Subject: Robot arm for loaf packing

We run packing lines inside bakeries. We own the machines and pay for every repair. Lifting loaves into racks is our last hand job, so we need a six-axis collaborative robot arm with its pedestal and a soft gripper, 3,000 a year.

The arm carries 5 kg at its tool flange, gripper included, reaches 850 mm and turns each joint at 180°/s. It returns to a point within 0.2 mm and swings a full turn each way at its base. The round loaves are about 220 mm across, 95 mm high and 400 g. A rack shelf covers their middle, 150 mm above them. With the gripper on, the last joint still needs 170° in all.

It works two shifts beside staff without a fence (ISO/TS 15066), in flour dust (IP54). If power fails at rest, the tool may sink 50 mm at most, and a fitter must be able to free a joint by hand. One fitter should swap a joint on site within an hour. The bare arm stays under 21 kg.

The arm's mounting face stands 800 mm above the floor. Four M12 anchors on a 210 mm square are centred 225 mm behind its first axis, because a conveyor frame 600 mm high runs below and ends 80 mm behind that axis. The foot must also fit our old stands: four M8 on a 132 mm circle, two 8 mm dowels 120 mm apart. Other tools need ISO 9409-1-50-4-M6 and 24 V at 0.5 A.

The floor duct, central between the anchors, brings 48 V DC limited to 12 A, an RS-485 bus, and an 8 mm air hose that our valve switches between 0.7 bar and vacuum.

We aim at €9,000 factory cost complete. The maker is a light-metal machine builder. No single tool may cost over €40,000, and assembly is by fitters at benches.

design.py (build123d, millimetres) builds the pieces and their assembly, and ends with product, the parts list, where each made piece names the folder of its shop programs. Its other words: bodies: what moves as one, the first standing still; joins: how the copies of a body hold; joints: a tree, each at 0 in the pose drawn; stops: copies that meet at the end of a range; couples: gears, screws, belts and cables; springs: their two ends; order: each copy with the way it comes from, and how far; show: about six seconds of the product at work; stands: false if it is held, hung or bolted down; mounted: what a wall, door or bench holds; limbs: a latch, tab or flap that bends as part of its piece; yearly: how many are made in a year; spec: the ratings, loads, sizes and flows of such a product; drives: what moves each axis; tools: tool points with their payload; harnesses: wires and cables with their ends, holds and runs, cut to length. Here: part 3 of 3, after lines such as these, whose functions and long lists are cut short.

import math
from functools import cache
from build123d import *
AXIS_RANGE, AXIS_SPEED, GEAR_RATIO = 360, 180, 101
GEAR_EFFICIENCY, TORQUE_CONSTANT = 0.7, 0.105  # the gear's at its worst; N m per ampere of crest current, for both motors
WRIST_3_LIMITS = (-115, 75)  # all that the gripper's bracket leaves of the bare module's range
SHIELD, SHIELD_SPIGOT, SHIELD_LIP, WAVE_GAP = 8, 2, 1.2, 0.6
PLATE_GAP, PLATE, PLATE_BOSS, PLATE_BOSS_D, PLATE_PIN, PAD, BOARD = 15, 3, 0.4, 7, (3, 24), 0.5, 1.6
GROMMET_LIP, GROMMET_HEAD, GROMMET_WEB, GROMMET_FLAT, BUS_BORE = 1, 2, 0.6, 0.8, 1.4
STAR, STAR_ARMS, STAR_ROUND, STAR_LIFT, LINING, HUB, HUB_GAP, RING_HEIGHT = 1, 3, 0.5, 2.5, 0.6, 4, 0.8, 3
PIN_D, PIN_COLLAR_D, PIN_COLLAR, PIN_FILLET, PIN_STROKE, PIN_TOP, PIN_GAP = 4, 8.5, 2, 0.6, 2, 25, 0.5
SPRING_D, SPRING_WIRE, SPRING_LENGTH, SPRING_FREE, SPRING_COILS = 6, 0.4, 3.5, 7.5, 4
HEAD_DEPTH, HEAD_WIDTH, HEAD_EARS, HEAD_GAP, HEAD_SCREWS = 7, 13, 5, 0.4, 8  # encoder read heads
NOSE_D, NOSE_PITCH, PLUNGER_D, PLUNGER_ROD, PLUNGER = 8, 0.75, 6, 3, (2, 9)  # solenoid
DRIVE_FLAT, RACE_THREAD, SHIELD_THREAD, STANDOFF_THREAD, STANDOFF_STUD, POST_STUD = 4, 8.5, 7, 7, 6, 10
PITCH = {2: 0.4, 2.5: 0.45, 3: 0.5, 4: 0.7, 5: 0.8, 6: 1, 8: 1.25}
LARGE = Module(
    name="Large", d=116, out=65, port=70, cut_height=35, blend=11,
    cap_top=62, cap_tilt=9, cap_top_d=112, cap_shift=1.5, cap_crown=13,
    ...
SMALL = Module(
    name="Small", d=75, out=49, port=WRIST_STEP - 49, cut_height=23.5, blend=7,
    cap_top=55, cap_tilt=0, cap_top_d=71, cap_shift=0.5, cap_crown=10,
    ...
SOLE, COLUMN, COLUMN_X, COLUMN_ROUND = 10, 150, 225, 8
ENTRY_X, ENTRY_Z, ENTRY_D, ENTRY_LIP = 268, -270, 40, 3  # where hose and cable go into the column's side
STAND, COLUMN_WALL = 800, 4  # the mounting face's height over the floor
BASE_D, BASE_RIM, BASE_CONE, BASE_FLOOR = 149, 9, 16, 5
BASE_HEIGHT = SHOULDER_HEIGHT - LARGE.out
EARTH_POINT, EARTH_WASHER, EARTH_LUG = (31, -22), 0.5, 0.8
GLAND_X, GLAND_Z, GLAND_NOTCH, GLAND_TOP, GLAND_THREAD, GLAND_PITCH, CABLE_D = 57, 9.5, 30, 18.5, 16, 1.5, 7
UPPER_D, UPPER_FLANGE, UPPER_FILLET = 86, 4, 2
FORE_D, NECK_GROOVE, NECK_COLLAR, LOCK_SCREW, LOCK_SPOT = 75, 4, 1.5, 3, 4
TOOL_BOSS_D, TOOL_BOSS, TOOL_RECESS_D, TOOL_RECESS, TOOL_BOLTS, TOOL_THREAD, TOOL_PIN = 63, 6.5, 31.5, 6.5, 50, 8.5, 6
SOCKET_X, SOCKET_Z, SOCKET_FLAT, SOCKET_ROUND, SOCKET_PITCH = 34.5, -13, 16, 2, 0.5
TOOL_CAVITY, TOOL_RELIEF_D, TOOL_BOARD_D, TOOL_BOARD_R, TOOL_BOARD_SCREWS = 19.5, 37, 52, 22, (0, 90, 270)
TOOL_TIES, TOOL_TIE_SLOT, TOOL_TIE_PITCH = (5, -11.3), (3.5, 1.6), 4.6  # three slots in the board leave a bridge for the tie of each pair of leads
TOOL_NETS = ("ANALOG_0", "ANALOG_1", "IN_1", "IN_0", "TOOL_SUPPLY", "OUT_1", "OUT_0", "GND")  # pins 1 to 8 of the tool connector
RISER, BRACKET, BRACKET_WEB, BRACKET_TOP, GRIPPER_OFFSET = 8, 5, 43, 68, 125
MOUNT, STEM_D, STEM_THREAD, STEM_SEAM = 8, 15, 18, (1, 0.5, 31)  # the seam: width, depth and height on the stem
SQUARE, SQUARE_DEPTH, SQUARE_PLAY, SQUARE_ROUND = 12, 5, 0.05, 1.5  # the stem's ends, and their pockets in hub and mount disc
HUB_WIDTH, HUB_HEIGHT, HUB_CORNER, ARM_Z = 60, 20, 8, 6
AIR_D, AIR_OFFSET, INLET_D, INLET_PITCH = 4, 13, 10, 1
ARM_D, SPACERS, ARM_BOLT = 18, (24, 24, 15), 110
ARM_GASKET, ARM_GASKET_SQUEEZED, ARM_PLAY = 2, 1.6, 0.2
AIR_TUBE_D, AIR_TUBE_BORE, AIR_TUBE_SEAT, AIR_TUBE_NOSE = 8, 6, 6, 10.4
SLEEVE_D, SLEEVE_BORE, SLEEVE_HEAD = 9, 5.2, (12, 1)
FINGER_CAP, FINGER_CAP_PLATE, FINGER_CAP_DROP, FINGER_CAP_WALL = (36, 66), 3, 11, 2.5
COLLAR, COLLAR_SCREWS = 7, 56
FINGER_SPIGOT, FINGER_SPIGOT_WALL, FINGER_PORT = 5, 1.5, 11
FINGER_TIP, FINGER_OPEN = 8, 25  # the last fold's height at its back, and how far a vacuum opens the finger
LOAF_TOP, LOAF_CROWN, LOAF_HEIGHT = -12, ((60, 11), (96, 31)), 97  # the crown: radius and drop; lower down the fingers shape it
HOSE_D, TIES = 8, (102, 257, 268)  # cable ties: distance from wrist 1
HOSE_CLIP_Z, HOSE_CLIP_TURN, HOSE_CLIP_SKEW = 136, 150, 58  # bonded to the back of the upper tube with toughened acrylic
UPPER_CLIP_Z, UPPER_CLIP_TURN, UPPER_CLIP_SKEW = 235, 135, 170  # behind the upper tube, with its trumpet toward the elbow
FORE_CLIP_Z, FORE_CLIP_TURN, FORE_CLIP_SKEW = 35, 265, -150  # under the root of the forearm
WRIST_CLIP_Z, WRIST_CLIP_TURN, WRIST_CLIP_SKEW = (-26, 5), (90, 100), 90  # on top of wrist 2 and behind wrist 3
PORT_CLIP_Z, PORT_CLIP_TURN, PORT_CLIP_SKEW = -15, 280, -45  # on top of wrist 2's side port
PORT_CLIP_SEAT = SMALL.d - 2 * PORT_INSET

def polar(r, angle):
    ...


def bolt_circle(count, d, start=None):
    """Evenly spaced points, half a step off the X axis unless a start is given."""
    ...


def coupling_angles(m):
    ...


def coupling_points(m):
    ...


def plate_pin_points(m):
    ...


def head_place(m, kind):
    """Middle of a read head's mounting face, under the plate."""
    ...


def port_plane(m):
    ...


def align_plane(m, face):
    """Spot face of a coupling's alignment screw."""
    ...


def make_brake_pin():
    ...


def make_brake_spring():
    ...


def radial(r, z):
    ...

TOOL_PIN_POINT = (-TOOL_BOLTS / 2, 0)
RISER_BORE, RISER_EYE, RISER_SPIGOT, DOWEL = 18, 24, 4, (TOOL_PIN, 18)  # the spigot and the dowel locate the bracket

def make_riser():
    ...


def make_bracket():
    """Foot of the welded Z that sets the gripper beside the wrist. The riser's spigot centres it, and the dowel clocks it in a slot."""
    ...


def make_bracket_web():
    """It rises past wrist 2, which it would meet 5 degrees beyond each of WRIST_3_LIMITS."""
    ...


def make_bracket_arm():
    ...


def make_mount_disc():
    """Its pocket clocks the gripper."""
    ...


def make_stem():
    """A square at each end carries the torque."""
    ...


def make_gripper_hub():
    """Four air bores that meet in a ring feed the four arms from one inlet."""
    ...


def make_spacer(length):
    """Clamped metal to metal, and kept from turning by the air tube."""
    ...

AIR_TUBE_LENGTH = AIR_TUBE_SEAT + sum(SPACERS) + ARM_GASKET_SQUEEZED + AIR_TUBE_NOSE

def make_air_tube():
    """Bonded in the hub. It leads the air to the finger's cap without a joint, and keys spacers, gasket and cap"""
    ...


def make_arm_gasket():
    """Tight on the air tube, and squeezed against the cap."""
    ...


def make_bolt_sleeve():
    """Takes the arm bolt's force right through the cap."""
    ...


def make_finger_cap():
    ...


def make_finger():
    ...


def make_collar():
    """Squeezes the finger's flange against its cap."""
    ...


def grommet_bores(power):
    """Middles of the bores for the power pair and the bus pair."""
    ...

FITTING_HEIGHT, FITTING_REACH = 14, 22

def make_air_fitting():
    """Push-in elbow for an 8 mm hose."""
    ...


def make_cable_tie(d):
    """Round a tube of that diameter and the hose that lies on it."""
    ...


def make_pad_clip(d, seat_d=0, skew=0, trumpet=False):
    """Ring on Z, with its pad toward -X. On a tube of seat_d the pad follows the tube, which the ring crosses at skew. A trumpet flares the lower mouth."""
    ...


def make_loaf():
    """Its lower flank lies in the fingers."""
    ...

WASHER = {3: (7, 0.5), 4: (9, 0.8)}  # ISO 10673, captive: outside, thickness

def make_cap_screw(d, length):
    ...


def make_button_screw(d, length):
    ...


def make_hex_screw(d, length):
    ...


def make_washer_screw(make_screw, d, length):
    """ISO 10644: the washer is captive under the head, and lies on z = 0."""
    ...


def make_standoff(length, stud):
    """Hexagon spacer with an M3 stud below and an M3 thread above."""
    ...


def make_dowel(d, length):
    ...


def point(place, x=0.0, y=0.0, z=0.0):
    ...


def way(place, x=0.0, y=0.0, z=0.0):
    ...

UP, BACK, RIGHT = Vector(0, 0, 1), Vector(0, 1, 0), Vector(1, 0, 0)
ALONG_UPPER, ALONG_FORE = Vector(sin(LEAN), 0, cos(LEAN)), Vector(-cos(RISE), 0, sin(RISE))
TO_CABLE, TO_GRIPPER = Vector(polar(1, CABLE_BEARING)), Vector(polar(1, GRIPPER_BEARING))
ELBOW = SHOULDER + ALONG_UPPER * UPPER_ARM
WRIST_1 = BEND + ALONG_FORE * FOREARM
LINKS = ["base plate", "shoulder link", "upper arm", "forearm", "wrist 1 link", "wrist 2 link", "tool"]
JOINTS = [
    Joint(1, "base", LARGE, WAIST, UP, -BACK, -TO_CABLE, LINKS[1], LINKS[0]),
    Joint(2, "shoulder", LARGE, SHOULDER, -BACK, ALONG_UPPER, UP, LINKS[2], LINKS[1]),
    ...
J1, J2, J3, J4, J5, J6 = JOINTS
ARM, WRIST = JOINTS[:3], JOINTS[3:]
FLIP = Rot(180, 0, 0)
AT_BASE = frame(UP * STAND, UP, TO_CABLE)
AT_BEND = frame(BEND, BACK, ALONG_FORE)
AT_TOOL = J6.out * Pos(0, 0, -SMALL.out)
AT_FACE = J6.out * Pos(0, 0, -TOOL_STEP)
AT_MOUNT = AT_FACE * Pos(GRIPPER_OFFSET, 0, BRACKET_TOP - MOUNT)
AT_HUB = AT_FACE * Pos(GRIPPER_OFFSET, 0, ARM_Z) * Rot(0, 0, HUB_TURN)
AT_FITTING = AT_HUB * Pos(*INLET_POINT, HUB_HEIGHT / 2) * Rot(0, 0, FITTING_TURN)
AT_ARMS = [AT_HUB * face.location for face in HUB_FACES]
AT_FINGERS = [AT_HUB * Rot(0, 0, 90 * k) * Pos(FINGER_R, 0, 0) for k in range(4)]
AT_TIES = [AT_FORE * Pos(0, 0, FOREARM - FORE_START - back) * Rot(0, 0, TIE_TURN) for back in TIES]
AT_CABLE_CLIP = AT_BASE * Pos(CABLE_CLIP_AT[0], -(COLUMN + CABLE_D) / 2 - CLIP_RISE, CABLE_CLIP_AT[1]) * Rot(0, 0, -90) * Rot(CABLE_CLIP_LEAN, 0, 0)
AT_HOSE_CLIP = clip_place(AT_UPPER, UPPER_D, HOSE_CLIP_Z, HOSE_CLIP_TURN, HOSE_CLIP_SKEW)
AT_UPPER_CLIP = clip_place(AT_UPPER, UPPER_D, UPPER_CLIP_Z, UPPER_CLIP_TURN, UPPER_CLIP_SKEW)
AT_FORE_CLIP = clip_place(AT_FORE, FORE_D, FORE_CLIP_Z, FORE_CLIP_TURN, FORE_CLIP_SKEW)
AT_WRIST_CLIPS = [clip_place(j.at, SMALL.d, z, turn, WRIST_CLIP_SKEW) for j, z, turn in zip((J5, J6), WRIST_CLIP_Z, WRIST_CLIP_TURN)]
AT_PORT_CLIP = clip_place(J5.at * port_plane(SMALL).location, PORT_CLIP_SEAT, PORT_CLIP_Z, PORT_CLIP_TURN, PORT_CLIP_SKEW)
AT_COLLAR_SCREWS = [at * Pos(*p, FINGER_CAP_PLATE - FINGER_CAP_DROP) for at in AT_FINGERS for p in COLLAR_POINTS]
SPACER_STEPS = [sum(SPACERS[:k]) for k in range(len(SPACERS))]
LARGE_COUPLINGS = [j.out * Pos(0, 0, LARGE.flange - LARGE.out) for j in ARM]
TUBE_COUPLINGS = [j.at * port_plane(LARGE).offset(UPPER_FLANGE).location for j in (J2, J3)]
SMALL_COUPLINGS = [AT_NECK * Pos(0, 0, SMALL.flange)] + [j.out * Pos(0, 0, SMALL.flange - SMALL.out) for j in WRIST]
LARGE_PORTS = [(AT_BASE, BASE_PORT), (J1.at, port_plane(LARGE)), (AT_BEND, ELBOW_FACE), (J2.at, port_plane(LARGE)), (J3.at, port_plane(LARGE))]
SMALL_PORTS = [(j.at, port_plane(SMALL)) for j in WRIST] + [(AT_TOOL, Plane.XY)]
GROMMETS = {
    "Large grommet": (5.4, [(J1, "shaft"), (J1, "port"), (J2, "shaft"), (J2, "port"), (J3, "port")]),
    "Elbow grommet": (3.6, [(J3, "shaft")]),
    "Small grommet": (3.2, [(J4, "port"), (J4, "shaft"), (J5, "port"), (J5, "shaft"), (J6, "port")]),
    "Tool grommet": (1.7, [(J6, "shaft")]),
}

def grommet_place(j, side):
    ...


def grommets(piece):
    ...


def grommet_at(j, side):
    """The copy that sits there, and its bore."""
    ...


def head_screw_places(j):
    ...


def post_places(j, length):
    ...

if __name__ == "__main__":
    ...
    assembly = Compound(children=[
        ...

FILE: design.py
        *[place * make_standoff(10, POST_STUD) for j in ARM for place in post_places(j, 10)],  # Large short post
        *[place * make_standoff(18, POST_STUD) for j in WRIST for place in post_places(j, 18)],  # Small post
        *[j.at * Pos(*p, j.m.shield_seat) * make_dowel(*PLATE_PIN) for j in JOINTS for p in plate_pin_points(j.m)],  # Plate dowel
        *grommets("Large grommet"),  # Large grommet

        *grommets("Elbow grommet"),  # Elbow grommet
        *grommets("Small grommet"),  # Small grommet
        *grommets("Tool grommet"),  # Tool grommet
        *[j.brake * make_brake_pin() for j in JOINTS],  # Brake pin
        *[j.brake * Pos(0, 0, -SPRING_LENGTH) * make_brake_spring() for j in JOINTS],  # Brake spring
        *[place * make_cap_screw(2, HEAD_EARS + PLATE) for j in JOINTS for place in head_screw_places(j)],  # Read head screw
        *[face * Pos(*p) * make_washer_screw(make_hex_screw, 4, LARGE.coupling_length) for face in LARGE_COUPLINGS for p in coupling_points(LARGE)],  # Coupling screw M4
        *[face * Pos(*p) * make_washer_screw(make_hex_screw, 3, SMALL.coupling_length) for face in SMALL_COUPLINGS for p in coupling_points(SMALL)],  # Coupling screw M3
        *[face * Pos(*p) * make_washer_screw(make_cap_screw, 4, LARGE.coupling_length) for face in TUBE_COUPLINGS for p in coupling_points(LARGE)],  # Tube screw
        *[at * align_plane(LARGE, face).location * make_button_screw(3, LARGE.align_length) for at, face in LARGE_PORTS],  # Large alignment screw
        *[at * align_plane(SMALL, face).location * make_button_screw(3, SMALL.align_length) for at, face in SMALL_PORTS],  # Small alignment screw
        AT_FACE * make_riser(),  # Riser-1
        AT_FACE * Pos(*TOOL_PIN_POINT, -RISER - BRACKET) * make_dowel(*DOWEL),  # Dowel-1
        AT_FACE * Pos(0, 0, -RISER - BRACKET) * make_bracket(),  # Gripper bracket-1
        AT_FACE * radial(BRACKET_WEB, (BRACKET_TOP - RISER) / 2).location * make_bracket_web(),  # Bracket web-1
        AT_MOUNT * Pos(0, 0, MOUNT) * Rot(0, 0, 180) * make_bracket_arm(),  # Bracket arm-1
        *[AT_FACE * Pos(*p, -RISER - BRACKET) * FLIP * make_button_screw(6, 20) for p in bolt_circle(4, TOOL_BOLTS)],  # Bracket screw
        AT_MOUNT * make_mount_disc(),  # Mount disc-1
        *[AT_MOUNT * Pos(*p, MOUNT + BRACKET) * make_button_screw(6, 16) for p in bolt_circle(4, TOOL_BOLTS)],  # Mount screw
        AT_MOUNT * Pos(0, 0, MOUNT) * make_button_screw(8, 16),  # Stem screw-1
        AT_HUB * Pos(0, 0, HUB_HEIGHT / 2 - SQUARE_DEPTH) * make_stem(),  # Stem-1
        AT_HUB * make_gripper_hub(),  # Gripper hub-1
        AT_HUB * Pos(0, 0, -HUB_HEIGHT / 2) * FLIP * make_button_screw(8, 30),  # Hub screw-1
        AT_FITTING * make_air_fitting(),  # Air fitting-1
        *[arm * Pos(AIR_OFFSET, 0, -AIR_TUBE_SEAT) * make_air_tube() for arm in AT_ARMS],  # Air tube
        *[arm * Pos(0, 0, z) * make_spacer(SPACERS[0]) for arm in AT_ARMS for z in SPACER_STEPS[:2]],  # Long spacer
        *[arm * Pos(0, 0, SPACER_STEPS[2]) * make_spacer(SPACERS[2]) for arm in AT_ARMS],  # Short spacer
        *[arm * Pos(0, 0, sum(SPACERS) - (ARM_GASKET - ARM_GASKET_SQUEEZED) / 2) * make_arm_gasket() for arm in AT_ARMS],  # Arm gasket
        *[arm * Pos(0, 0, sum(SPACERS)) * make_bolt_sleeve() for arm in AT_ARMS],  # Bolt sleeve
        *[at * Plane.YZ.offset(FINGER_CAP[0] / 2 + SLEEVE_HEAD[1]).location * make_cap_screw(5, ARM_BOLT) for at in AT_FINGERS],  # Arm bolt
        *[at * make_finger_cap() for at in AT_FINGERS],  # Finger cap
        *[at * Pos(0, 0, -FINGER_CAP_DROP) * make_collar() for at in AT_FINGERS],  # Finger collar
        *[at * Pos(0, 0, -FINGER_CAP_DROP) * make_finger() for at in AT_FINGERS],  # Finger
        *[at * make_button_screw(3, 8) for at in AT_COLLAR_SCREWS],  # Collar screw
        AT_CABLE_CLIP * make_pad_clip(CABLE_D),  # Cable clip-1
        AT_HOSE_CLIP * make_pad_clip(HOSE_D, UPPER_D, HOSE_CLIP_SKEW, trumpet=True),  # Hose clip-1
        AT_UPPER_CLIP * make_pad_clip(HOSE_D, UPPER_D, UPPER_CLIP_SKEW, trumpet=True),  # Upper arm clip-1
        AT_FORE_CLIP * make_pad_clip(HOSE_D, FORE_D, FORE_CLIP_SKEW, trumpet=True),  # Forearm clip-1
        *[at * make_pad_clip(HOSE_D, SMALL.d, WRIST_CLIP_SKEW) for at in AT_WRIST_CLIPS],  # Wrist clip
        AT_PORT_CLIP * make_pad_clip(HOSE_D, PORT_CLIP_SEAT, PORT_CLIP_SKEW),  # Port clip-1
        *[at * make_cable_tie(FORE_D) for at in AT_TIES],  # Cable tie
        AT_FACE * Pos(GRIPPER_OFFSET, 0, LOAF_TOP) * make_loaf(),  # Loaf-1
    ])


# Pieces, bodies, joins and order

ALUMINIUM, GREY, BLUE = "aluminium 6061-T6", "#68686a paint", "#8db8d8 plastic"


def copies(piece, count, lot=0):
    """The names in one lot of a piece's copies."""
    return [f"{piece}-{lot * count + k + 1}" for k in range(count)]


def made(name, material, finish, **more):
    return {name: {"folder": name.lower().replace(" ", "_"), "material": material, "finish": finish, **more}}


def thread(male, d, start, end, pitch=None):
    return {"male": male, "d": d, "pitch": pitch or PITCH[d], "from": list(start), "to": list(end)}


def standoff(length, stud, metal="steel"):
    return {"bought": f"hexagon spacer M3 x {length}, male-female, {metal}", "material": metal, "finish": "zinc steel" if metal == "steel" else metal, "grams": round(0.17 * length, 1),
            "threads": [thread(True, 3, (0, 0, 0), (0, 0, -stud)), thread(False, 3, (0, 0, length), (0, 0, length - STANDOFF_THREAD))]}


def washer_screw(head, d, length):
    return {"bought": f"{head} screw with captive washer, ISO 10644, M{d} x {length}", "material": "stainless steel 304", "finish": "stainless steel",
            "threads": [thread(True, d, (0, 0, 0), (0, 0, WASHER[d][1] - length))]}


def module_pieces(m):
    n, race_face = m.name, m.gear_z + m.ring_width
    bearing, tube_bearing = (f"ball bearing {name} {'x'.join(map(str, size))}" for name, size in ((f"{m.bearing_name}-2RS C3", m.bearing), (f"{m.tube_bearing_name}-2RS", m.tube_bearing)))
    gear = f"strain wave reducer, hollow hat type with crossed roller bearing, size {m.gear_size}, 100:1"
    motor, solenoid = f"frameless brushless motor {m.stator_d} x {m.stator_length}, {m.motor}, {TORQUE_CONSTANT} N m/A", f"tubular push solenoid {m.solenoid[0]} x {m.solenoid[1]}, 12 V 2 W, 32 W at 5% duty"
    pieces = {
        **made(f"{n} housing", "aluminium A380", GREY), **made(f"{n} cap", "PP", BLUE), **made(f"{n} cap gasket", "foam", "black rubber"),
        **made(f"{n} slide ring", "PTFE", "#c4c4c4 plastic", flexible=True), **made(f"{n} sealing band", "rubber NBR", "black rubber"),
        **made(f"{n} output flange", "aluminium 7075-T6", "aluminium"), **made(f"{n} output tube", "aluminium 7075-T6", "aluminium"),
        **made(f"{n} motor shaft", "alloy steel 42CrMo4", "steel"), **made(f"{n} bearing shield", ALUMINIUM, "aluminium"),
        **made(f"{n} brake star", "spring steel", "blackened steel"), **made(f"{n} motor encoder hub", "alloy steel 42CrMo4", "steel"),
        **made(f"{n} output encoder hub", ALUMINIUM, "aluminium"), **made(f"{n} cooling plate", "aluminium 5052-H32", "aluminium"),
        **made(f"{n} thermal pad", "silicone", "#c98f9c rubber"), **made(f"{n} drive board", "FR4", "green plastic"), **made(f"{n} friction washer", "phosphor bronze", "bronze"),
        f"{n} cap screw": {"bought": "ISO7380 M3x8", "finish": "stainless steel"},
        f"{n} alignment screw": {"bought": f"ISO7380 M3x{m.align_length}", "finish": "stainless steel"},
        f"{n} gear screw": {"bought": f"ISO4762 M{m.screw}x{m.outer_screws[2]}"},
        f"{n} flange screw": {"bought": f"ISO4762 M{m.screw}x{m.inner_screws[2]}"},
        f"{n} shield screw": {"bought": "ISO4762 M3x12"},
        f"Coupling screw M{m.screw}": washer_screw("hexagon", m.screw, m.coupling_length),
        f"{n} stator": {"bought": motor, "material": "steel", "finish": "copper", "grams": m.grams["stator"]},
        f"{n} rotor": {"bought": motor, "material": "steel", "finish": "steel", "grams": m.grams["rotor"]},
        f"{n} inner race": {"bought": bearing, "material": "steel", "finish": "steel", "grams": m.grams["race"]},
        f"{n} outer race": {"bought": bearing, "material": "steel", "finish": "steel", "grams": m.grams["race"]},
        **{f"{n} tube {ring} race": {"bought": tube_bearing, "material": "steel", "finish": "steel", "grams": m.grams["tube race"]} for ring in ("inner", "outer")},
        f"{n} wave spring": {"bought": f"wave spring washer for a {m.bearing[1]} bearing seat, {m.wave_newtons} N at {WAVE_GAP}", "material": "spring steel", "finish": "blackened steel", "flexible": True},
        f"{n} shaft seal": {"bought": f"radial lip seal {m.seal_track}x{m.seal[0]}x{m.seal[1]} NBR", "material": "rubber NBR", "finish": "black rubber", "grams": 1},
        f"{n} disc spring": {"bought": f"disc spring {m.spring_bore}x{m.spring_d}x{m.spring_strip}, free height {m.spring_free}, made to order", "material": "spring steel", "finish": "blackened steel", "flexible": True},
        f"{n} solenoid": {"bought": solenoid, "material": "steel", "finish": "zinc steel", "grams": m.grams["solenoid"], "threads": [thread(True, NOSE_D, (0, 0, 0), (0, 0, -PLATE), NOSE_PITCH)]},
        f"{n} plunger": {"bought": solenoid, "material": "steel", "finish": "steel", "grams": 2},
        f"{n} standoff": standoff(PLATE_GAP, STANDOFF_STUD, "steel" if m is LARGE else "brass"),
    }
    for part in GEAR_PARTS + ("wave generator",):
        pieces[f"{n} {part}"] = {"bought": gear, "material": "steel", "finish": "steel", "grams": m.grams[part]}
    pieces[f"{n} bearing inner ring"]["threads"] = [thread(False, m.screw, (*p, race_face), (*p, race_face + RACE_THREAD)) for p in bolt_circle(*m.inner_screws[:2])]
    for kind, code in (("motor", "incremental"), ("output", "absolute")):
        pieces[f"{n} {kind} encoder ring"] = {"bought": f"{code} magnetic code ring {m.ring[0]}x{m.ring[1]}x{RING_HEIGHT}", "material": "steel", "finish": "blackened steel", "grams": m.grams["ring"]}
        pieces[f"{n} {kind} read head"] = {"bought": f"{code} magnetic encoder read head for ring {m.ring[1]}, 3.3 V, with leads", "material": "PBT-GF30", "finish": "black plastic", "grams": 2}
    return pieces


GEAR_PARTS = ("flexspline", "bearing outer ring", "bearing inner ring", "ring gear")
PEDESTAL, BRACKET_PLATES = ("Floor plate", "Column", "Sole plate", "Gusset"), ("Gripper bracket", "Bracket web", "Bracket arm")
PIECES = {
    **{name: words for piece in PEDESTAL for name, words in made(piece, "stainless steel 304", "stainless steel").items()},
    **{name: words for piece in BRACKET_PLATES for name, words in made(piece, "aluminium 5052-H32", "aluminium").items()},
    **made("Base plate", ALUMINIUM, "aluminium"), **made("Upper tube", ALUMINIUM, "aluminium"), **made("Elbow piece", "aluminium A356", GREY),
    **made("Forearm tube", ALUMINIUM, "aluminium"), **made("Forearm flange", ALUMINIUM, "aluminium"), **made("Tool flange", ALUMINIUM, "aluminium"),
    **made("Tool board", "FR4", "green plastic"), **module_pieces(LARGE), **module_pieces(SMALL),
    "Forearm band": {"folder": "small_sealing_band", "material": "rubber NBR", "finish": "black rubber"},
    **made("Brake pin", "alloy steel 42CrMo4", "steel"), **made("Brake spring", "spring steel", "steel"),
    **made("Riser", ALUMINIUM, "aluminium"), **made("Mount disc", ALUMINIUM, "aluminium"),
    **made("Stem", "stainless steel 303", "stainless steel"), **made("Gripper hub", ALUMINIUM, "aluminium"), **made("Arm gasket", "rubber EPDM", "black rubber"),
    **made("Bolt sleeve", ALUMINIUM, "aluminium"), **made("Long spacer", "aluminium 6063-T6", "aluminium"), **made("Short spacer", "aluminium 6063-T6", "aluminium"),
    **made("Air tube", ALUMINIUM, "aluminium"), **made("Finger cap", "acetal (POM)", "white plastic"), **made("Finger collar", ALUMINIUM, "aluminium"), **made("Finger", "silicone", "#1c38c4 rubber"),
    "Large long post": standoff(20, POST_STUD), "Large short post": standoff(10, POST_STUD), "Small post": standoff(18, POST_STUD),
    **{name: {"bought": part, "finish": "stainless steel"} for name, part in {
        "Lock screw": "ISO4026 M3x5", "Dowel": "ISO2338 6x18", "Base dowel": "ISO2338 8x16", "Plate dowel": "ISO2338 3x24", "Bracket screw": "ISO7380 M6x20",
        "Mount screw": "ISO7380 M6x16", "Stem screw": "ISO7380 M8x16", "Hub screw": "ISO7380 M8x30", "Arm bolt": f"ISO4762 M5x{ARM_BOLT}", "Collar screw": "ISO7380 M3x8",
        "Earth screw": "ISO4762 M4x6", "Base bolt": "ISO4762 M8x20", "Tool board screw": "ISO4762 M2.5x6", "Read head screw": "ISO4762 M2x8"}.items()},
    "Tube screw": washer_screw("socket cap", LARGE.screw, LARGE.coupling_length),
    "Earth washer": {"bought": "serrated lock washer DIN 6798 A4.3", "material": "stainless steel 304", "finish": "stainless steel"},
    **{piece: {"bought": f"slit strain relief grommet for a flatted hole of {seats[0][0].m.grommet_d}, bores {bore} and {BUS_BORE}", "material": "rubber EPDM", "finish": "black rubber"} for piece, (bore, seats) in GROMMETS.items()},
    **{name: {"bought": part, "material": "PA6", "finish": "white plastic", "grams": 1} for name, part in {
        "Cable clip": f"self-adhesive cable clip for {CABLE_D}",
        **dict.fromkeys(("Hose clip", "Upper arm clip", "Forearm clip"), f"bond-on hose clip for {HOSE_D}, with a trumpet"), **dict.fromkeys(("Wrist clip", "Port clip"), f"bond-on hose clip for {HOSE_D}")}.items()},
    "Cable gland": {"bought": "GLAND M12"},
    "Entry bush": {"bought": f"snap bush for a hole of {ENTRY_D} in a wall of {COLUMN_WALL}", "material": "PA6", "finish": "white plastic", "grams": 6},
    "Tool connector": {"bought": "M8 panel plug, 8 pins, 30 V 1.5 A, with leads", "material": "brass", "finish": "chrome", "grams": 5, "threads": [thread(True, 8, (0, 0, 0), (0, 0, -7), SOCKET_PITCH)]},
    "Air fitting": {"bought": "push-in elbow fitting M10x1 with sealing ring, for hose 8", "material": "brass", "finish": "chrome", "grams": 20, "threads": [thread(True, INLET_D, (0, 0, 0), (0, 0, -5), INLET_PITCH)]},
    "Cable tie": {"bought": "cable tie 4.8 x 300", "material": "PA6", "finish": "white plastic", "flexible": True, "grams": 2},
    "Loaf": {"bought": "loaf of bread", "material": "foam", "finish": "#d49a40 paint", "prop": True, "grams": 400},
}


def posts(j):
    return j.some("long post", 2) + j.some("short post", 2) if j.m is LARGE else j.some("post", 3)


def head_screws(j):
    return copies("Read head screw", 4, j.number - 1)


def coupling_screws(m, lot):
    return copies(f"Coupling screw M{m.screw}", len(coupling_angles(m)), lot)


def plate_dowels(j):
    return copies("Plate dowel", 2, j.number - 1)


def coupling(m, lot):
    return coupling_screws(m, lot) + [f"{m.name} alignment screw-{lot + 1}"]


GRIPPER = [name for piece, count in {
    "Riser": 1, "Dowel": 1, **dict.fromkeys(BRACKET_PLATES, 1), "Bracket screw": 4, "Mount disc": 1, "Mount screw": 4, "Stem screw": 1, "Stem": 1, "Gripper hub": 1, "Hub screw": 1, "Air fitting": 1,
    "Air tube": 4, "Arm gasket": 4, "Bolt sleeve": 4, "Long spacer": 8, "Short spacer": 4, "Arm bolt": 4, "Finger cap": 4, "Finger collar": 4, "Finger": 4, "Collar screw": 8}.items() for name in copies(piece, count)]
LOOP_CLIPS = {  # in the order in which the hose passes them: place, and the copy that each is bonded to with toughened acrylic
    "Upper arm clip-1": (AT_UPPER_CLIP, "Upper tube-1"), "Forearm clip-1": (AT_FORE_CLIP, "Forearm tube-1"),
    "Wrist clip-1": (AT_WRIST_CLIPS[0], J5.one("housing")), "Port clip-1": (AT_PORT_CLIP, J5.one("housing")), "Wrist clip-2": (AT_WRIST_CLIPS[1], J6.one("housing")),
}
BODIES = dict(zip(LINKS, [
    [*[f"{piece}-1" for piece in PEDESTAL], "Entry bush-1", "Cable clip-1", *copies("Base dowel", 2), "Base plate-1", "Cable gland-1", "Earth washer-1", "Earth screw-1", *copies("Base bolt", 4), *coupling(LARGE, 0)],
    coupling(LARGE, 1),
    ["Upper tube-1", "Hose clip-1", "Upper arm clip-1", *copies("Tube screw", 20), "Large alignment screw-4", "Large alignment screw-5"],
    ["Elbow piece-1", "Forearm tube-1", "Forearm flange-1", "Forearm band-1", "Forearm clip-1", *copies("Lock screw", 2), *copies("Cable tie", len(TIES)), *coupling(LARGE, 2), *coupling(SMALL, 0)],
    ["Wrist clip-1", "Port clip-1", *coupling(SMALL, 1)],
    ["Wrist clip-2", *coupling(SMALL, 2)],
    ["Tool flange-1", "Tool board-1", *copies("Tool board screw", 3), "Tool connector-1", *coupling(SMALL, 3), *GRIPPER, "Loaf-1"],
]))
# Pedestal and bracket are TIG welded in jigs, with 308L and 5356 wire, and their outer seams are ground flush
WELDS = [("Column", "Floor plate"), ("Sole plate", "Column"), ("Gusset", "Column"), ("Gusset", "Sole plate"), ("Bracket web", "Gripper bracket"), ("Bracket arm", "Bracket web")]
JOINS = [*[[f"{a}-1", f"{b}-1", "weld"] for a, b in WELDS], ["Entry bush-1", "Column-1", "snap"], ["Cable clip-1", "Column-1", "glue"],
         ["Forearm tube-1", "Elbow piece-1", "glue"], ["Forearm flange-1", "Forearm tube-1", "glue"], ["Hose clip-1", "Upper tube-1", "glue"], ["Dowel-1", "Riser-1", "press"],
         *[[dowel, "Sole plate-1", "press"] for dowel in copies("Base dowel", 2)], *[[tube, "Gripper hub-1", "glue"] for tube in copies("Air tube", 4)],
         *[[tie, "Forearm tube-1", "tie"] for tie in copies("Cable tie", len(TIES))], *[[clip, seat, "glue"] for clip, (_, seat) in LOOP_CLIPS.items()]]
# Every module and its leads are built for AXIS_RANGE each way. Wrist 3 carries the bracket, and is released with what that leaves free.
AXES = [{"name": j.name, "type": "hinge", "on": LINKS[j.number - 1], "moves": LINKS[j.number], "at": point(j.at), "axis": j.axis,
         "range": list(WRIST_3_LIMITS) if j is J6 else [-AXIS_RANGE, AXIS_RANGE]} for j in JOINTS]
COUPLES, STOPS, SPRINGS = [], [], []

for j in JOINTS:
    m, pin, spring = j.m, f"Brake pin-{j.number}", f"Brake spring-{j.number}"
    rotor, brake, clutch = (f"{j.name} {part}" for part in ("rotor", "brake", "brake slip"))
    inner, outer = j.some("inner race", 2), j.some("outer race", 2)
    BODIES[j.link] += [*j.each("housing", "cap", "cap gasket", "slide ring", "sealing band", "flexspline", "bearing outer ring", "stator", "bearing shield", "solenoid",
                               "motor read head", "output read head", "cooling plate", "thermal pad", "drive board", "wave spring", "tube outer race"),
                       *outer, spring, *posts(j), *head_screws(j), *plate_dowels(j), grommet_at(j, "shaft")[0], grommet_at(j, "port")[0],
                       *j.some("gear screw", m.outer_screws[0]), *j.some("shield screw", 4), *j.some("standoff", len(m.posts)), *j.some("cap screw", len(m.posts))]
    BODIES[j.output] += [*j.each("output flange", "output tube", "shaft seal", "ring gear", "bearing inner ring", "output encoder hub", "output encoder ring", "tube inner race"), *j.some("flange screw", m.inner_screws[0])]
    BODIES[rotor] = [*j.each("motor shaft", "rotor", "wave generator", "disc spring", "motor encoder hub", "motor encoder ring"), *j.some("friction washer", 2), *inner]
    BODIES[clutch] = [j.one("brake star")]
    BODIES[brake] = [pin, j.one("plunger")]
    JOINS += [[*j.each(a, b), how] for a, b, how in (
        ("stator", "housing", "glue"), ("rotor", "motor shaft", "glue"), ("wave generator", "motor shaft", "glue"), ("motor encoder hub", "motor shaft", "press"),
        ("motor encoder ring", "motor encoder hub", "glue"), ("output tube", "output flange", "press"), ("shaft seal", "output flange", "press"),
        ("output encoder hub", "output tube", "glue"), ("output encoder ring", "output encoder hub", "glue"), ("tube inner race", "output encoder hub", "press"))]
    JOINS += [*[[race, j.one("motor shaft"), "press"] for race in inner], [outer[0], j.one("housing"), "glue"], [pin, j.one("plunger"), "glue"],
              *[[dowel, j.one("bearing shield"), "press"] for dowel in plate_dowels(j)]]
    AXES += [{"name": rotor, "type": "hinge", "on": j.link, "moves": rotor, "at": point(j.at), "axis": j.axis},
             {"name": clutch, "type": "hinge", "on": rotor, "moves": clutch, "at": point(j.at), "axis": j.axis, "holds_by": [j.some("friction washer", 2)[1], j.one("brake star")]},
             # drawn with the solenoid on; without current the spring lifts the pin's collar between the star's arms
             {"name": brake, "type": "slide", "on": j.link, "moves": brake, "at": point(j.brake), "axis": way(j.at, z=1), "range": [0, PIN_STROKE], "holds_by": j.each("solenoid", "plunger")}]
    COUPLES.append({"follows": rotor, "drive": j.name, "ratio": GEAR_RATIO if j.output == LINKS[j.number] else -GEAR_RATIO, "between": j.each("wave generator", "ring gear"), "unit": True})
    STOPS += [{"joint": brake, "at": 0, "between": [pin, j.one("bearing shield")]}, {"joint": brake, "at": PIN_STROKE, "between": j.each("plunger", "solenoid")}]
    SPRINGS.append({"copy": spring, "from": [j.link, point(j.brake, z=-SPRING_LENGTH)], "to": [brake, point(j.brake)]})


def put(names, side=None, travel=40):
    step = {"put": [names] if isinstance(names, str) else names}
    return {**step, "from": list(side), "travel": travel} if side is not None else step


def group(name, steps, side, travel, **more):
    """Builds a group aside, and puts it in."""
    return [{"group": name, "steps": steps}, {**put(f"@{name}", side, travel), **more}]


def module_steps(j):
    """The motor encoder hub is pressed on while the gear end is open: a sleeve backs the shaft at its bearing shoulder, and no force goes through the balls."""
    m, top, low, far = j.m, way(j.at, z=1), way(j.at, z=-1), j.m.d + 30
    front, rear = zip(j.some("inner race", 2), j.some("outer race", 2))
    lower_washer, upper_washer = j.some("friction washer", 2)
    return [
        put(j.one("housing")), put(j.one("stator"), top, far),
        *group(f"{j.name} shaft", [put(j.one("motor shaft")), put(j.one("rotor"), top, 60), put(list(front), low, 60), put(list(rear), top, 60)], top, far),
        put(j.one("wave spring"), top, far), *group(f"{j.name} shield", [put(j.one("bearing shield")), put(plate_dowels(j), top)], top, far), put(j.some("shield screw", 4), top, far),
        *[put(name, top, 60) for name in (lower_washer, j.one("brake star"), upper_washer, j.one("disc spring"))],
        *group(f"{j.name} motor encoder", [put(j.one("motor encoder hub")), put(j.one("motor encoder ring"), top)], top, 60),
        put(j.each(*GEAR_PARTS), low, 60), put(j.some("gear screw", m.outer_screws[0]), low, 60), put(j.one("wave generator"), low),
        *group(f"{j.name} output", [put(j.one("output flange")), put(j.one("shaft seal"), top), put(j.one("output tube"), low, far)], low, far),
        put(j.some("flange screw", m.inner_screws[0]), low),
        *group(f"{j.name} output encoder", [put(j.one("output encoder hub")), put(j.one("output encoder ring"), top), put(j.each("tube inner race", "tube outer race"), top)], top, 60),
        put(j.some("standoff", len(m.posts)), top, 60), put(f"Brake spring-{j.number}", top, 60),
        *group(f"{j.name} plate", [put(j.one("cooling plate")), put(j.each("solenoid", "plunger"), top), put(f"Brake pin-{j.number}", low),
                                   put(j.each("motor read head", "output read head"), low), put(head_screws(j), low)], top, 70),
        put(j.one("thermal pad"), top), put(j.one("drive board"), top), put(posts(j), top),
    ]


def screws_set(m, lot, face):
    """The coupling screws go in first, and stand proud by the flange's thickness."""
    return [put(coupling_screws(m, lot), way(face, z=1), 20)]


def tube_screwed(end):
    """The screws come in beside the tube, five from each side."""
    face = TUBE_COUPLINGS[end]
    return [{"put": copies("Tube screw", 5, 2 * end + k), "path": [list(Vector(way(face, z=1)) * 20), list(Vector(way(face, y=side)) * 90)]} for k, side in enumerate((1, -1))]


def gripped(j):
    """Once the leads are threaded and plugged, the grommets are opened, laid round them and pushed into the board."""
    return [put(grommet_at(j, side)[0], way(j.at, z=1), 10) for side in ("shaft", "port")]


def twisted_on(name, steps, m, face, keyholes_move):
    """Heads through the keyholes, and a twist to the slots' ends. The screws are tightened through the seam with a flat spanner 2 thick, as in service."""
    sign = 1 if keyholes_move else -1
    return group(name, steps, way(face, z=sign), 30, turn={"at": point(face), "axis": way(face, z=1), "angle": -sign * m.twist})


def sealed(j, lot, port):
    """The slide ring is opened at its slit and the band stretched over it, once the screws are tight, and the alignment screw locks the twist."""
    at, face = port
    return [{"put": [j.one("slide ring")], "in_place": "opened"}, {"put": [j.one("sealing band")], "in_place": "opened"},
            put(f"{j.m.name} alignment screw-{lot + 1}", way(at * face.location, x=1), 25)]


def finger_steps(k):
    outward = way(AT_ARMS[k], z=1)
    spacers = copies("Long spacer", 2, k) + [f"Short spacer-{k + 1}"]
    finger = [put(f"Finger collar-{k + 1}"), put(f"Finger-{k + 1}", -UP, 12), put(f"Finger cap-{k + 1}", UP), put(copies("Collar screw", 2, k), UP)]
    return [*[put(name, outward, AIR_TUBE_LENGTH) for name in (f"Air tube-{k + 1}", *spacers, f"Arm gasket-{k + 1}")],
            *group(f"finger {k + 1}", finger, outward, 40), put(f"Bolt sleeve-{k + 1}", outward), put(f"Arm bolt-{k + 1}", outward, ARM_BOLT + 10)]


FOREARM_STEPS = [put("Elbow piece-1"), put("Forearm tube-1", ALONG_FORE), put("Forearm flange-1", ALONG_FORE), put(copies("Lock screw", 2), -BACK), *screws_set(LARGE, 2, LARGE_COUPLINGS[2])]
TOOL_STEPS = [put("Tool flange-1"), put("Tool board-1", UP), put(copies("Tool board screw", 3), UP), put("Tool connector-1", -TO_GRIPPER), *screws_set(SMALL, 3, SMALL_COUPLINGS[3])]
GRIPPER_STEPS = [put("Gripper hub-1"), put("Air fitting-1", UP), put("Stem-1", UP), put("Hub screw-1", -UP), put("Mount disc-1", UP), put("Stem screw-1", UP),
                 *[step for k in range(4) for step in finger_steps(k)]]
# Screws in metal go in with thread locker, which also seals the alignment and lock screws. The front motor bearing is bonded in the housing; the rear one floats on its wave spring.
ORDER = [
    put("Floor plate-1"), put("Column-1", UP), put("Sole plate-1", UP), put("Gusset-1", -TO_CABLE), put(["Entry bush-1", "Cable clip-1"], way(AT_BASE, y=-1)), put(copies("Base dowel", 2), UP),
    *group("foot", [put("Base plate-1"), put("Cable gland-1", TO_CABLE), put("Earth washer-1", UP), put("Earth screw-1", UP)], UP, 40), put(copies("Base bolt", 4), UP), *screws_set(LARGE, 0, LARGE_COUPLINGS[0]),
    *twisted_on("base module", module_steps(J1), LARGE, LARGE_COUPLINGS[0], True), *sealed(J1, 0, LARGE_PORTS[0]),
    *screws_set(LARGE, 1, LARGE_COUPLINGS[1]),
    *twisted_on("shoulder module", module_steps(J2), LARGE, LARGE_COUPLINGS[1], True), *sealed(J2, 1, LARGE_PORTS[1]),
    put("Upper tube-1", ALONG_UPPER), *tube_screwed(0),
    *group("elbow module", module_steps(J3), ALONG_UPPER, 30), *tube_screwed(1),
    put(["Large alignment screw-4", "Large alignment screw-5"], -BACK),
    *twisted_on("forearm", FOREARM_STEPS, LARGE, LARGE_COUPLINGS[2], False), *sealed(J3, 2, LARGE_PORTS[2]),
    *twisted_on("wrist 1 module", module_steps(J4) + screws_set(SMALL, 0, SMALL_COUPLINGS[0]), SMALL, SMALL_COUPLINGS[0], False),
    {"put": ["Forearm band-1"], "in_place": "opened"}, put("Small alignment screw-1", BACK),
    *twisted_on("wrist 2 module", module_steps(J5) + screws_set(SMALL, 1, SMALL_COUPLINGS[1]), SMALL, SMALL_COUPLINGS[1], False), *sealed(J4, 1, SMALL_PORTS[1]),
    *twisted_on("wrist 3 module", module_steps(J6) + screws_set(SMALL, 2, SMALL_COUPLINGS[2]), SMALL, SMALL_COUPLINGS[2], False), *sealed(J5, 2, SMALL_PORTS[2]),
    *twisted_on("tool flange", TOOL_STEPS, SMALL, SMALL_COUPLINGS[3], False), *sealed(J6, 3, SMALL_PORTS[3]),
    *[step for j in JOINTS for step in gripped(j)],
    *[put(names, way(j.at, z=1), 60) for j in JOINTS for names in (j.one("cap gasket"), j.one("cap"), j.some("cap screw", len(j.m.posts)))],
    *group("riser", [put("Riser-1"), put("Dowel-1", UP)], -UP, 30),
    *group("bracket", [put("Gripper bracket-1"), put("Bracket web-1", UP), put("Bracket arm-1", UP)], -UP, 110), put(copies("Bracket screw", 4), -UP),
    *group("gripper", GRIPPER_STEPS, -UP, 120), put(copies("Mount screw", 4), UP),
    put("Hose clip-1", way(AT_HOSE_CLIP, x=1)), *[put(clip, way(at, x=1)) for clip, (at, _) in LOOP_CLIPS.items()],
    {"put": copies("Cable tie", len(TIES)), "in_place": "tied"}, put("Loaf-1", -UP, 120),
]


# Wiring
# 48 V, 4 A in use, comes from the control box through the screened supply cable, and goes from board to board with the RS-485 bus. The cable's earth core and screen end on the base plate.
# The control box limits the rail to 12 A, slows the axes where they would ask more, and burns the braking energy from 51 V. The stop button and the two contactors that cut the rail belong to it too.
# At the stop button the motors brake first; then the box withdraws its leave on the bus and opens the contactors. The brake pins catch a running axis only at a fault or a power cut.
# The rail is AWG16 as far as the elbow, whose board feeds the wrists through a 5 A fuse; wrist 3's board feeds the tool board through a 750 mA fuse.
# Behind a 1 A fuse each drive board makes 12 V for its gate drivers and brake, and 3.3 V for processor and encoders. Under 40 V the 12 V rail stops, and every brake pin springs in.
# A second processor on each board watches bus, output encoder and currents. It cuts gate drivers and brake coil by switches of its own, and so does a comparator over 55 V.
# The bridge feeds the motor (J3) and two switches in series the brake solenoid (J8); the board reads the motor encoder on J6 and the output encoder on J7.
# At peak torque, gear losses included, a large motor takes 14.3 A rms (MR30, AWG16) and a small one 2.7 A (XH, AWG22).
# The tool board ends the bus, and gives 0, 12 or 24 V, 0.6 A to the tool connector.
# Each lead that crosses an axis is gripped by a grommet or a tie at both ends, so that no twist or pull reaches a plug. The bus pair has 320 or more between them, for a turn each way.
# Air and vacuum for the fingers come from the cell's valve through the hose, which follows every axis over its whole range. For base and shoulder it pays out through the column's bush
# from springy turns inside, which draw it back. From there it is clipped to every link, so that the elbow and each wrist axis have a short loop of their own, close behind the arm.

SIGNAL_SOCKETS = {  # x, y and angle on the drive board
    "Large": {"J4": (-2, -14, 0), "J5": (44, -14, 0), "J6": (-43, 3, 90), "J7": (-23, 33, 0), "J8": (24, 36, 90)},
    "Small": {"J4": (0, -10, 0), "J5": (26.75, -9.25, 0), "J6": (-13.5, -22.5, 0), "J7": (2.5, -17.5, 0), "J8": (-26, 8, 90), "J9": (-10, 1, 90)},
}
RAIL_AMPS, WRIST_AMPS, TOOL_AMPS, COIL_OHMS = 12, 3.7, 0.4, 72  # the rail's limit; what the wrists at their rated torque and the tool take without end

WIRE_WAYS = {  # from a socket to its grommet or to the motor, and from the grommets through the hollow shaft or to the side port
    "Large": {"J1": [(14, 2, 42), (10, 8, 48), (3, 7, 51), (0, 2, 47)], "J2": [(31, 6, 42), (36, 11, 48), (43, 8, 51), (45.5, 2, 47)], "J3": [(-20, -43, 43), (-10, -45, 47), (-1, -41, 41), (0, -39, 28)],
              "J4": [(-1.5, -12, 51), (-0.5, -5, 50)], "J5": [(44, -12, 51), (45, -5, 50)], "J9": [(8, 18, 42), (3, 10, 48), (0, 3, 47)],
              "shaft": ([(0, 3, -55)], [(0, -4, -55)]), "port": ([(49, 3, 22)], [(49, -4, 22)]), "into the tube": [(60, -4, 4)]},
    "Small": {"J1": [(10.5, 3, 36), (7, 5, 42), (1.5, 2.5, 42)], "J2": [(20, 3, 36), (23, 5, 42), (27.5, 2.5, 42)], "J3": [(4, 17, 48), (-1, 23, 40), (-1, 23, 18)],
              "J4": [(0, -8.5, 44), (0, -3.5, 43)], "J5": [(27, -8, 44), (28, -3.5, 43)], "J9": [(-8, 0, 44), (-2, 1, 43)],
              "shaft": ([(0, 1.5, -45)], [(0, -2, -45)]), "port": ([(30, 2, 18)], [(30, -2.5, 18)]), "into the tube": [(36, -2.5, 2)]},
}
LEAD_LENGTHS = {  # free lengths; a socket's reaches its grommet; of two, the first is the power pair's and the second the bus pair's
    "Large": {"motor": 70, "motor encoder": 45, "output encoder": 45, "brake": 23, "J1": 62, "J2": 60, "J4": 29, "J5": 29, "J9": 36},
    "Small": {"motor": 65, "motor encoder": 40, "output encoder": 38, "brake": 21, "J1": 32, "J2": 35, "J4": 25, "J5": 25, "J9": 26},
    "base": (322, 370), "shoulder": (300, 380), "elbow": (400, 400), "wrist 1": (550, 540), "wrist 2": (215, 320), "wrist 3": (215, 320), "tool": (320, 320), "tool plugs": 11,
    "riser": 690, "supply": 281, "jacket": 31, "earth": 31, "connector": 28, "hose": 2330,
}
BASE_COIL = [(22, 24, 9), (-10, 32, 8), (-32, 5, 8), (-18, -24, 8), (4, -21, 9), (9, -7, 12)]  # the power pair's turn round the base axis
SHOULDER_COIL = [(57, 18, 16), (60, 27, -5), (62, 10, -26), (64, -18, -20), (65, -25, 4), (67, -10, 15)]  # and round the shoulder axis, in the base module's port
SPIRALS = {  # from the outside in: first angle, turns, first and last radius, first and last height over the coupling's face
    "base bus": (35, 1.7, 30, 14, -9, -6), "shoulder bus": (-50, -1.7, 34, 17, -9, -10),
    "wrist power": (-40, -1, 18, 14, -13, -6), "wrist bus": (-40, -2, 19, 11, -9, -4), "tool power": (-20, 2, 22, 13, -13, -7), "tool bus": (-15, 2.2, 19, 10, -12, -6),
}
# Ways of cable and hose, from the base's mounting face; the hose's turns in the column (radius, count, first and last height)
CABLE_RISER, CABLE_SHELF = [(255, -35, -600), (262, -48, -330), (266, -68, -278), (262, -81, -245), (248, -84, -200)], [(190, -82, -92), (155, -83, -43), (134, -83, -6), (123, -62, 8), (116, -33, 9), (100, -8, 9.5)]
HOSE_TURNS = (52, 4, -680, -370)
HOSE_RISER = [(268, -35, -295), (268, -65, -278), (268, -90, -262), (284, -100, -244), (256, -103, -202), (215, -107, -137), (163, -111, -67), (106, -110, 3), (53, -103, 58), (10, -100, 108), (-20, -105, 155)]
ELBOW_HOSE = {  # from hold to hold: free length, and the way from the elbow's centre
    "upper tube": (120, [(-60, 50, -165)]),
    "elbow loop": (450, [(50, 100, -50), (-30, 220, -5), (-135, 185, 15), (-120, 125, -30)]),
    "forearm root": (180, [(-45, 170, -5)]),
}
WRIST_HOSE = {  # and from the centre of wrist 1
    "wrist 1 loop": (370, [(-35, 80, 20), (-35, 10, 15)]),
    "return bend": (120, [(10, -115, 35)]),  # keeps both loops behind the wrists, but itself stands over the top of wrist 2
    "wrist 2 loop": (385, [(-25, 10, 45), (-25, 70, 0), (-30, 20, -30)]),
    "wrist 3 loop": (290, [(-170, -40, 20), (-240, 20, 20)]),
}
SIDE_SOCKETS = {"shaft": ("J1", "J4"), "port": ("J2", "J5")}  # power and bus
POWER, BUS, EARTH = {"GND": "black", "+48V": "red"}, {"BUS_A": "orange", "BUS_B": "white"}, {"PE": "green-yellow"}
FUSED_POWER, BUS_WIRE = {"GND": "black", "OUTLET>+48V": "red"}, "AWG28 flex"


def led(place, points):
    return [point(place, *p) for p in points]


def spiral(name, face):
    """Slack that lies round an axis, so that the twist spreads over a long free length."""
    start, turns, r0, r1, z0, z1 = SPIRALS[name]
    count = round(6 * abs(turns))
    return [point(face, *polar(r0 + (r1 - r0) * k / count, start + 360 * turns * k / count), z0 + (z1 - z0) * k / count) for k in range(count + 1)]


def tube_side(j):
    """A side port from which the pairs go straight on into a tube."""
    return board_side(j, "port", onward=((), led(j.at, WIRE_WAYS[j.m.name]["into the tube"])))


def wrist_side(j):
    """A wrist's side port, in which both pairs coil."""
    return board_side(j, "port", onward=[spiral(f"wrist {pair}", j.at * port_plane(SMALL).location) for pair in ("power", "bus")])


def board_end(j, ref):
    """Plugs that don't pass the gland or the notch of a wrist's shield go on after threading."""
    threaded = j is J1 and ref in SIDE_SOCKETS["shaft"] or j.m is SMALL and ref == "J3"
    return {"board": j.one("drive board"), "ref": ref, **({"fitted_in_place": True} if threaded else {})}


def wires(nets, size, amps, start="a", end="b"):
    return [[net, f"{start}.{pin}", f"{end}.{pin}", f"{size} {colour}", amps] for pin, (net, colour) in enumerate(nets.items(), 1)]


def lead(name, after, start, points, end, length, nets, size, amps):
    return {"name": name.capitalize(), "after": after, "ends": {"a": start, "b": end}, "runs": [["a", length, *points, "b"]], "wires": wires(nets, size, amps)}


def module_leads(j):
    m, sockets = j.m, SIGNAL_SOCKETS[j.m.name]

    def unit_lead(what, ref, points, piece, place, nets, size, amps):
        """The unit's wires leave along the X of place, in a row along its Y."""
        unit = {"on": j.one(piece), "by": "lead", "at": point(place), "out": way(place, x=1), "row": way(place, y=1)}
        return lead(f"{j.name} {what} lead", j.one("drive board"), board_end(j, ref), points, unit, LEAD_LENGTHS[m.name][what], nets, size, amps)

    def encoder_lead(kind, ref, signals):
        notch = Vector(polar(m.notch_r + 0.5, m.head_angles[kind]))
        crest = (notch + Vector(sockets[ref][:2])) / 2
        return unit_lead(f"{kind} encoder", ref, [point(j.at, crest.X, crest.Y, m.board_top + 12.5), point(j.at, notch.X, notch.Y, m.board_top + 3)], f"{kind} read head",
                         j.at * head_place(m, kind) * Pos(HEAD_DEPTH / 2, 0, 1 - HEAD_EARS), {"+3V3": "red", "GND": "black", **signals}, "AWG30 PTFE", 0.03)

    upward, coil = Rot(0, -90, 0), Vector(polar(m.pin_r, m.brake_angle))
    outlet = coil + (Vector(sockets["J8"][:2]) - coil).normalized() * (m.solenoid[0] / 2 - 2.5)
    crest, coil_top = (outlet + Vector(sockets["J8"][:2])) / 2, m.plate_z + PLATE + m.solenoid[1]
    return [
        unit_lead("motor", "J3", led(j.at, WIRE_WAYS[m.name]["J3"]), "stator", j.at * Rot(0, 0, m.lead_angle) * Pos(m.lead_r, 0, m.stator_z + m.stator_length) * upward,
                  {"U": "red", "V": "white", "W": "black"}, "AWG16 silicone" if m is LARGE else "AWG22 silicone", round(m.rated_amps, 1)),
        encoder_lead("motor", "J6", {"ENC_A": "green", "ENC_B": "yellow", "ENC_Z": "white"}),
        encoder_lead("output", "J7", {"OUT_CLOCK": "blue", "OUT_DATA": "grey"}),
        unit_lead("brake", "J8", [point(j.at, crest.X, crest.Y, coil_top + 4)], "solenoid", j.at * Pos(outlet.X, outlet.Y, coil_top) * upward, {"COIL": "red", "BRAKE": "blue"}, "AWG28 PTFE", round(12 / COIL_OHMS, 2)),
    ]


def board_side(j, side, power=None, onward=((), ()), **words):
    """For the power pair and for the bus pair: the plug, its free length and way to the grommet, the grommet's hold, and the way on."""
    (grommet, bore), ways, refs = grommet_at(j, side), WIRE_WAYS[j.m.name], SIDE_SOCKETS[side]
    holds = [{"by": grommet, "at": point(grommet_place(j, side), *p, BOARD), "along": way(j.at, z=1), "after": grommet} for p in grommet_bores(bore)]
    return [({**board_end(j, ref), **words}, LEAD_LENGTHS[j.m.name][ref], led(j.at, ways[ref]), hold, led(j.at, below) + list(more))
            for ref, hold, below, more in zip((power or refs[0], refs[1]), holds, ways[side], onward)]


def trunk_leads(name, after, starts, ends, size, amps, power=POWER):
    """The power pair and the twisted bus pair from one board to the next."""
    def pair(what, start, end, length, nets, gauge, load, **run):
        (a, first, over_a, hold_a, out), (b, last, over_b, hold_b, back) = start, end
        return {"name": f"{name} {what} lead".capitalize(), "after": after, "ends": {"a": a, "b": b}, "holds": {"near": hold_a, "far": hold_b}, "wires": wires(nets, gauge, load),
                "runs": [{"via": ["a", first, *over_a, "near", length, *out, *back[::-1], "far", last, *over_b[::-1], "b"], **run}]}

    return [pair("power", starts[0], ends[0], LEAD_LENGTHS[name][0], power, size, amps), pair("bus", starts[1], ends[1], LEAD_LENGTHS[name][1], BUS, BUS_WIRE, 0.05, cover="twisted")]


def supply_cable():
    """The jacket ends inside the base plate. Its cores go on to the base module's board and to the earth screw, which also takes the screen."""
    tails = board_side(J1, "shaft", onward=(led(AT_BASE, BASE_COIL[::-1]), spiral("base bus", AT_BASE * Pos(0, 0, BASE_HEIGHT))[::-1]))
    plugs, grips, runs = {}, {}, []
    for name, (plug, length, over, grip, below), slack, words in zip(("power", "bus"), tails, LEAD_LENGTHS["base"], ({}, {"cover": "twisted"})):
        plugs[name], grips[f"{name} grip"] = plug, grip
        runs.append({"via": ["jacket", slack, *below[::-1], f"{name} grip", length, *over[::-1], name], **words})
    cores = [(net, f"{colour} {mm2} mm2", amps) for nets, mm2, amps in ((POWER, 1.35, RAIL_AMPS), (BUS, 0.08, 0.05), (EARTH, 1.35, 0)) for net, colour in nets.items()]
    return {"name": "Supply cable", "after": "@base module",
            "ends": {"box": {"by": "open", "at": point(AT_BASE, COLUMN_X + 20, -20, SOLE / 2 - STAND), "out": list(UP)}, "jacket": {"by": "strip", "at": point(AT_BASE, 38, 0, GLAND_Z), "along": list(-TO_CABLE)}, **plugs,
                     "earth": {"on": "Earth screw-1", "by": "ring M4", "at": point(AT_BASE, *EARTH_POINT, BASE_FLOOR + EARTH_WASHER), "out": way(AT_BASE, -0.7, 0.7), "row": list(UP), "after": "@foot"}},
            "holds": {"gland": {"by": "Cable gland-1", "at": point(AT_BASE, GLAND_X + 12, 0, GLAND_Z), "along": list(-TO_CABLE)},
                      "column": {"by": "Cable clip-1", "at": point(AT_CABLE_CLIP), "along": way(AT_CABLE_CLIP, z=1)}, **grips},
            "runs": [["box", LEAD_LENGTHS["riser"], *led(AT_BASE, CABLE_RISER), "column", LEAD_LENGTHS["supply"], *led(AT_BASE, CABLE_SHELF), "gland", LEAD_LENGTHS["jacket"], "jacket"],
                     ["jacket", LEAD_LENGTHS["earth"], point(AT_BASE, 22, -5, 9), "earth"], *runs],
            "wires": [*wires(POWER, "AWG16 silicone", RAIL_AMPS, "jacket", "power"),
                      *[[net, f"jacket.{pin + 2}", f"bus.{pin}", f"{BUS_WIRE} {colour}", 0.05] for pin, (net, colour) in enumerate(BUS.items(), 1)],
                      ["PE", "jacket.5", "earth.1", f"AWG16 silicone {EARTH['PE']}"]],
            "cables": [{"kind": "3x1.35 + 2x0.08 screened grey robot cable", "d": CABLE_D, "from": "box", "to": "jacket",
                        "cores": [[net, str(pin), str(pin), core, amps] for pin, (net, core, amps) in enumerate(cores, 1)]}]}


def air_hose():
    radius, turns, low, high = HOSE_TURNS
    steps = 8 * turns
    store = [point(AT_BASE * Pos(COLUMN_X, 0), *polar(radius, 180 + 45 * k), low + (high - low) * k / steps) for k in range(steps + 1)]
    ties = {f"tie {k + 1}": {"by": f"Cable tie-{k + 1}", "at": point(AT_TIES[k], (FORE_D + HOSE_D) / 2 + 0.2), "along": list(ALONG_FORE)} for k in (0, 2)}
    clips = {clip: {"by": clip, "at": point(at), "along": way(at, z=1)} for clip, (at, _) in LOOP_CLIPS.items()}
    free = {name: [length, *led(Pos(centre), points)] for centre, runs in ((ELBOW, ELBOW_HOSE), (WRIST_1, WRIST_HOSE)) for name, (length, points) in runs.items()}
    return {"name": "Air hose", "after": "Cable tie-1",
            "ends": {"valve": {"by": "open", "at": point(AT_BASE, COLUMN_X - 20, 20, SOLE / 2 - STAND), "out": list(UP)},
                     "gripper": {"on": "Air fitting-1", "by": "fitting", "at": point(AT_FITTING, FITTING_REACH, 0, FITTING_HEIGHT), "out": way(AT_FITTING, x=1)}},
            "holds": {"upper arm": {"by": "Hose clip-1", "at": point(AT_HOSE_CLIP), "along": way(AT_HOSE_CLIP, z=1)}, **ties, **clips},
            "runs": [["valve", LEAD_LENGTHS["hose"], *store, *led(AT_BASE, HOSE_RISER), "upper arm", *free["upper tube"], "Upper arm clip-1", *free["elbow loop"],
                      "Forearm clip-1", *free["forearm root"], "tie 3", TIES[2] - TIES[0], "tie 1", *free["wrist 1 loop"], "Wrist clip-1", *free["return bend"],
                      "Port clip-1", *free["wrist 2 loop"], "Wrist clip-2", *free["wrist 3 loop"], "gripper"]],
            "cables": [{"kind": "blue PU hose", "d": HOSE_D, "from": "valve", "to": "gripper"}]}


THROUGH_BEND = [led(AT_BEND, [(8, y, -18), (55, y, 0)]) for y in (-4, 4)]
TOOL_SIDE = [({"board": "Tool board-1", "ref": ref}, LEAD_LENGTHS["tool plugs"], [],
              {"tie": "Tool board-1", "at": point(AT_TOOL, TOOL_TIES[0], TOOL_TIES[1] + side * TOOL_TIE_PITCH / 2, BOARD + 1.2 - TOOL_CAVITY), "along": way(AT_TOOL, x=1)}, spiral(f"tool {pair}", AT_TOOL))
             for ref, side, pair in (("J1", -1, "power"), ("J2", 1, "bus"))]
HARNESSES = [
    supply_cable(),
    *[harness for j in JOINTS for harness in module_leads(j)],
    *trunk_leads("shoulder", "@shoulder module", board_side(J1, "port", onward=(led(J1.at, SHOULDER_COIL), spiral("shoulder bus", J1.at * port_plane(LARGE).location))),
                 board_side(J2, "shaft"), "AWG16 silicone", RAIL_AMPS),
    *trunk_leads("elbow", "@elbow module", tube_side(J2), tube_side(J3), "AWG16 silicone", RAIL_AMPS),
    *trunk_leads("wrist 1", "@wrist 1 module", board_side(J3, "shaft", "J9", THROUGH_BEND), tube_side(J4), "AWG20 silicone", WRIST_AMPS, FUSED_POWER),
    *trunk_leads("wrist 2", "@wrist 2 module", board_side(J4, "shaft"), wrist_side(J5), "AWG22 silicone", 2.6),
    *trunk_leads("wrist 3", "@wrist 3 module", board_side(J5, "shaft"), wrist_side(J6), "AWG22 silicone", 1.5),
    *trunk_leads("tool", "Tool connector-1", board_side(J6, "shaft", "J9", after="@tool flange"), TOOL_SIDE, "AWG28 silicone", TOOL_AMPS, FUSED_POWER),
    lead("tool connector lead", "Tool connector-1", {"board": "Tool board-1", "ref": "J3", "fitted_in_place": True}, led(AT_TOOL, [(-14, 2, -6), (-20, 0, -10)]),
         {"on": "Tool connector-1", "by": "lead", "at": point(AT_TOOL, 7 - SOCKET_X, 0, SOCKET_Z), "out": way(AT_TOOL, x=1), "row": way(AT_TOOL, y=1)}, LEAD_LENGTHS["connector"],
         dict(zip(TOOL_NETS, ("white", "brown", "green", "yellow", "grey", "pink", "blue", "red"))), "AWG30 PTFE", 0.6),
    air_hose(),
]
FINGERS = [f"finger {k + 1}" for k in range(4)]
FINGER_HINGE = -COLLAR - 6


def pose(base=0, shoulder=0, elbow=0, wrist_2=0, wrist_3=0):
    """Wrist 1 keeps the tool upright."""
    return {j.name: angle for j, angle in zip(JOINTS, (base, shoulder, elbow, -shoulder - elbow, wrist_2, wrist_3))}


product = {
    "name": "Six-axis collaborative robot arm with soft gripper",
    "yearly": 3000,
    "pieces": PIECES,
    "bodies": BODIES,
    "joins": JOINS,
    "joints": AXES,
    "couples": COUPLES,
    "stops": STOPS,
    "springs": SPRINGS,
    "drives": [{"joint": j.name, "by": j.each("stator", "rotor"), "rated": j.m.rated, "peak": j.m.peak, "speed": AXIS_SPEED, "brake": True} for j in JOINTS],
    "tools": [{"on": "Tool flange-1", "at": point(AT_FACE), "payload_kg": 5}],
    "limbs": [{"name": name, "of": f"Finger-{k + 1}", "box": [[-40, -30, -130], [50, 30, FINGER_HINGE]], "at": point(AT_FINGERS[k], z=FINGER_HINGE - FINGER_CAP_DROP),
               "axis": way(AT_FINGERS[k], y=-1), "range": [0, FINGER_OPEN]} for k, name in enumerate(FINGERS)],
    "harnesses": HARNESSES,
    "order": ORDER,
    "show": [
        {"move": pose(shoulder=25, elbow=12), "seconds": 1},
        {"move": dict.fromkeys(FINGERS, FINGER_OPEN), "seconds": 0.4},
        {"move": dict.fromkeys(FINGERS, 0), "seconds": 0.4},
        {"move": pose(shoulder=10, elbow=-15, wrist_2=25), "seconds": 0.9},
        {"move": pose(base=-90, shoulder=35, elbow=-20, wrist_3=60), "seconds": 1.8},
        {"move": pose(), "seconds": 1.8},
    ],
    "stands": False,
    "mounted": ["Floor plate-1"],
    "spec": {"grams": 18400 + 1300 + 23500, "volts": 48, "watts": 200, "ip": 54,  # the arm, and estimates for the gripper and the pedestal
             "mates": [["Base plate-1", "PCD 132"], ["Tool flange-1", "PCD 50"]],
             "flows": [{"of": "air", "bar": 0.7, "in": point(AT_FITTING, FITTING_REACH - 2, 0, FITTING_HEIGHT), "out": point(at, 0, FINGER_PORT, -FINGER_CAP_DROP - 3), "bore": AIR_D - 0.5} for at in AT_FINGERS]},
}
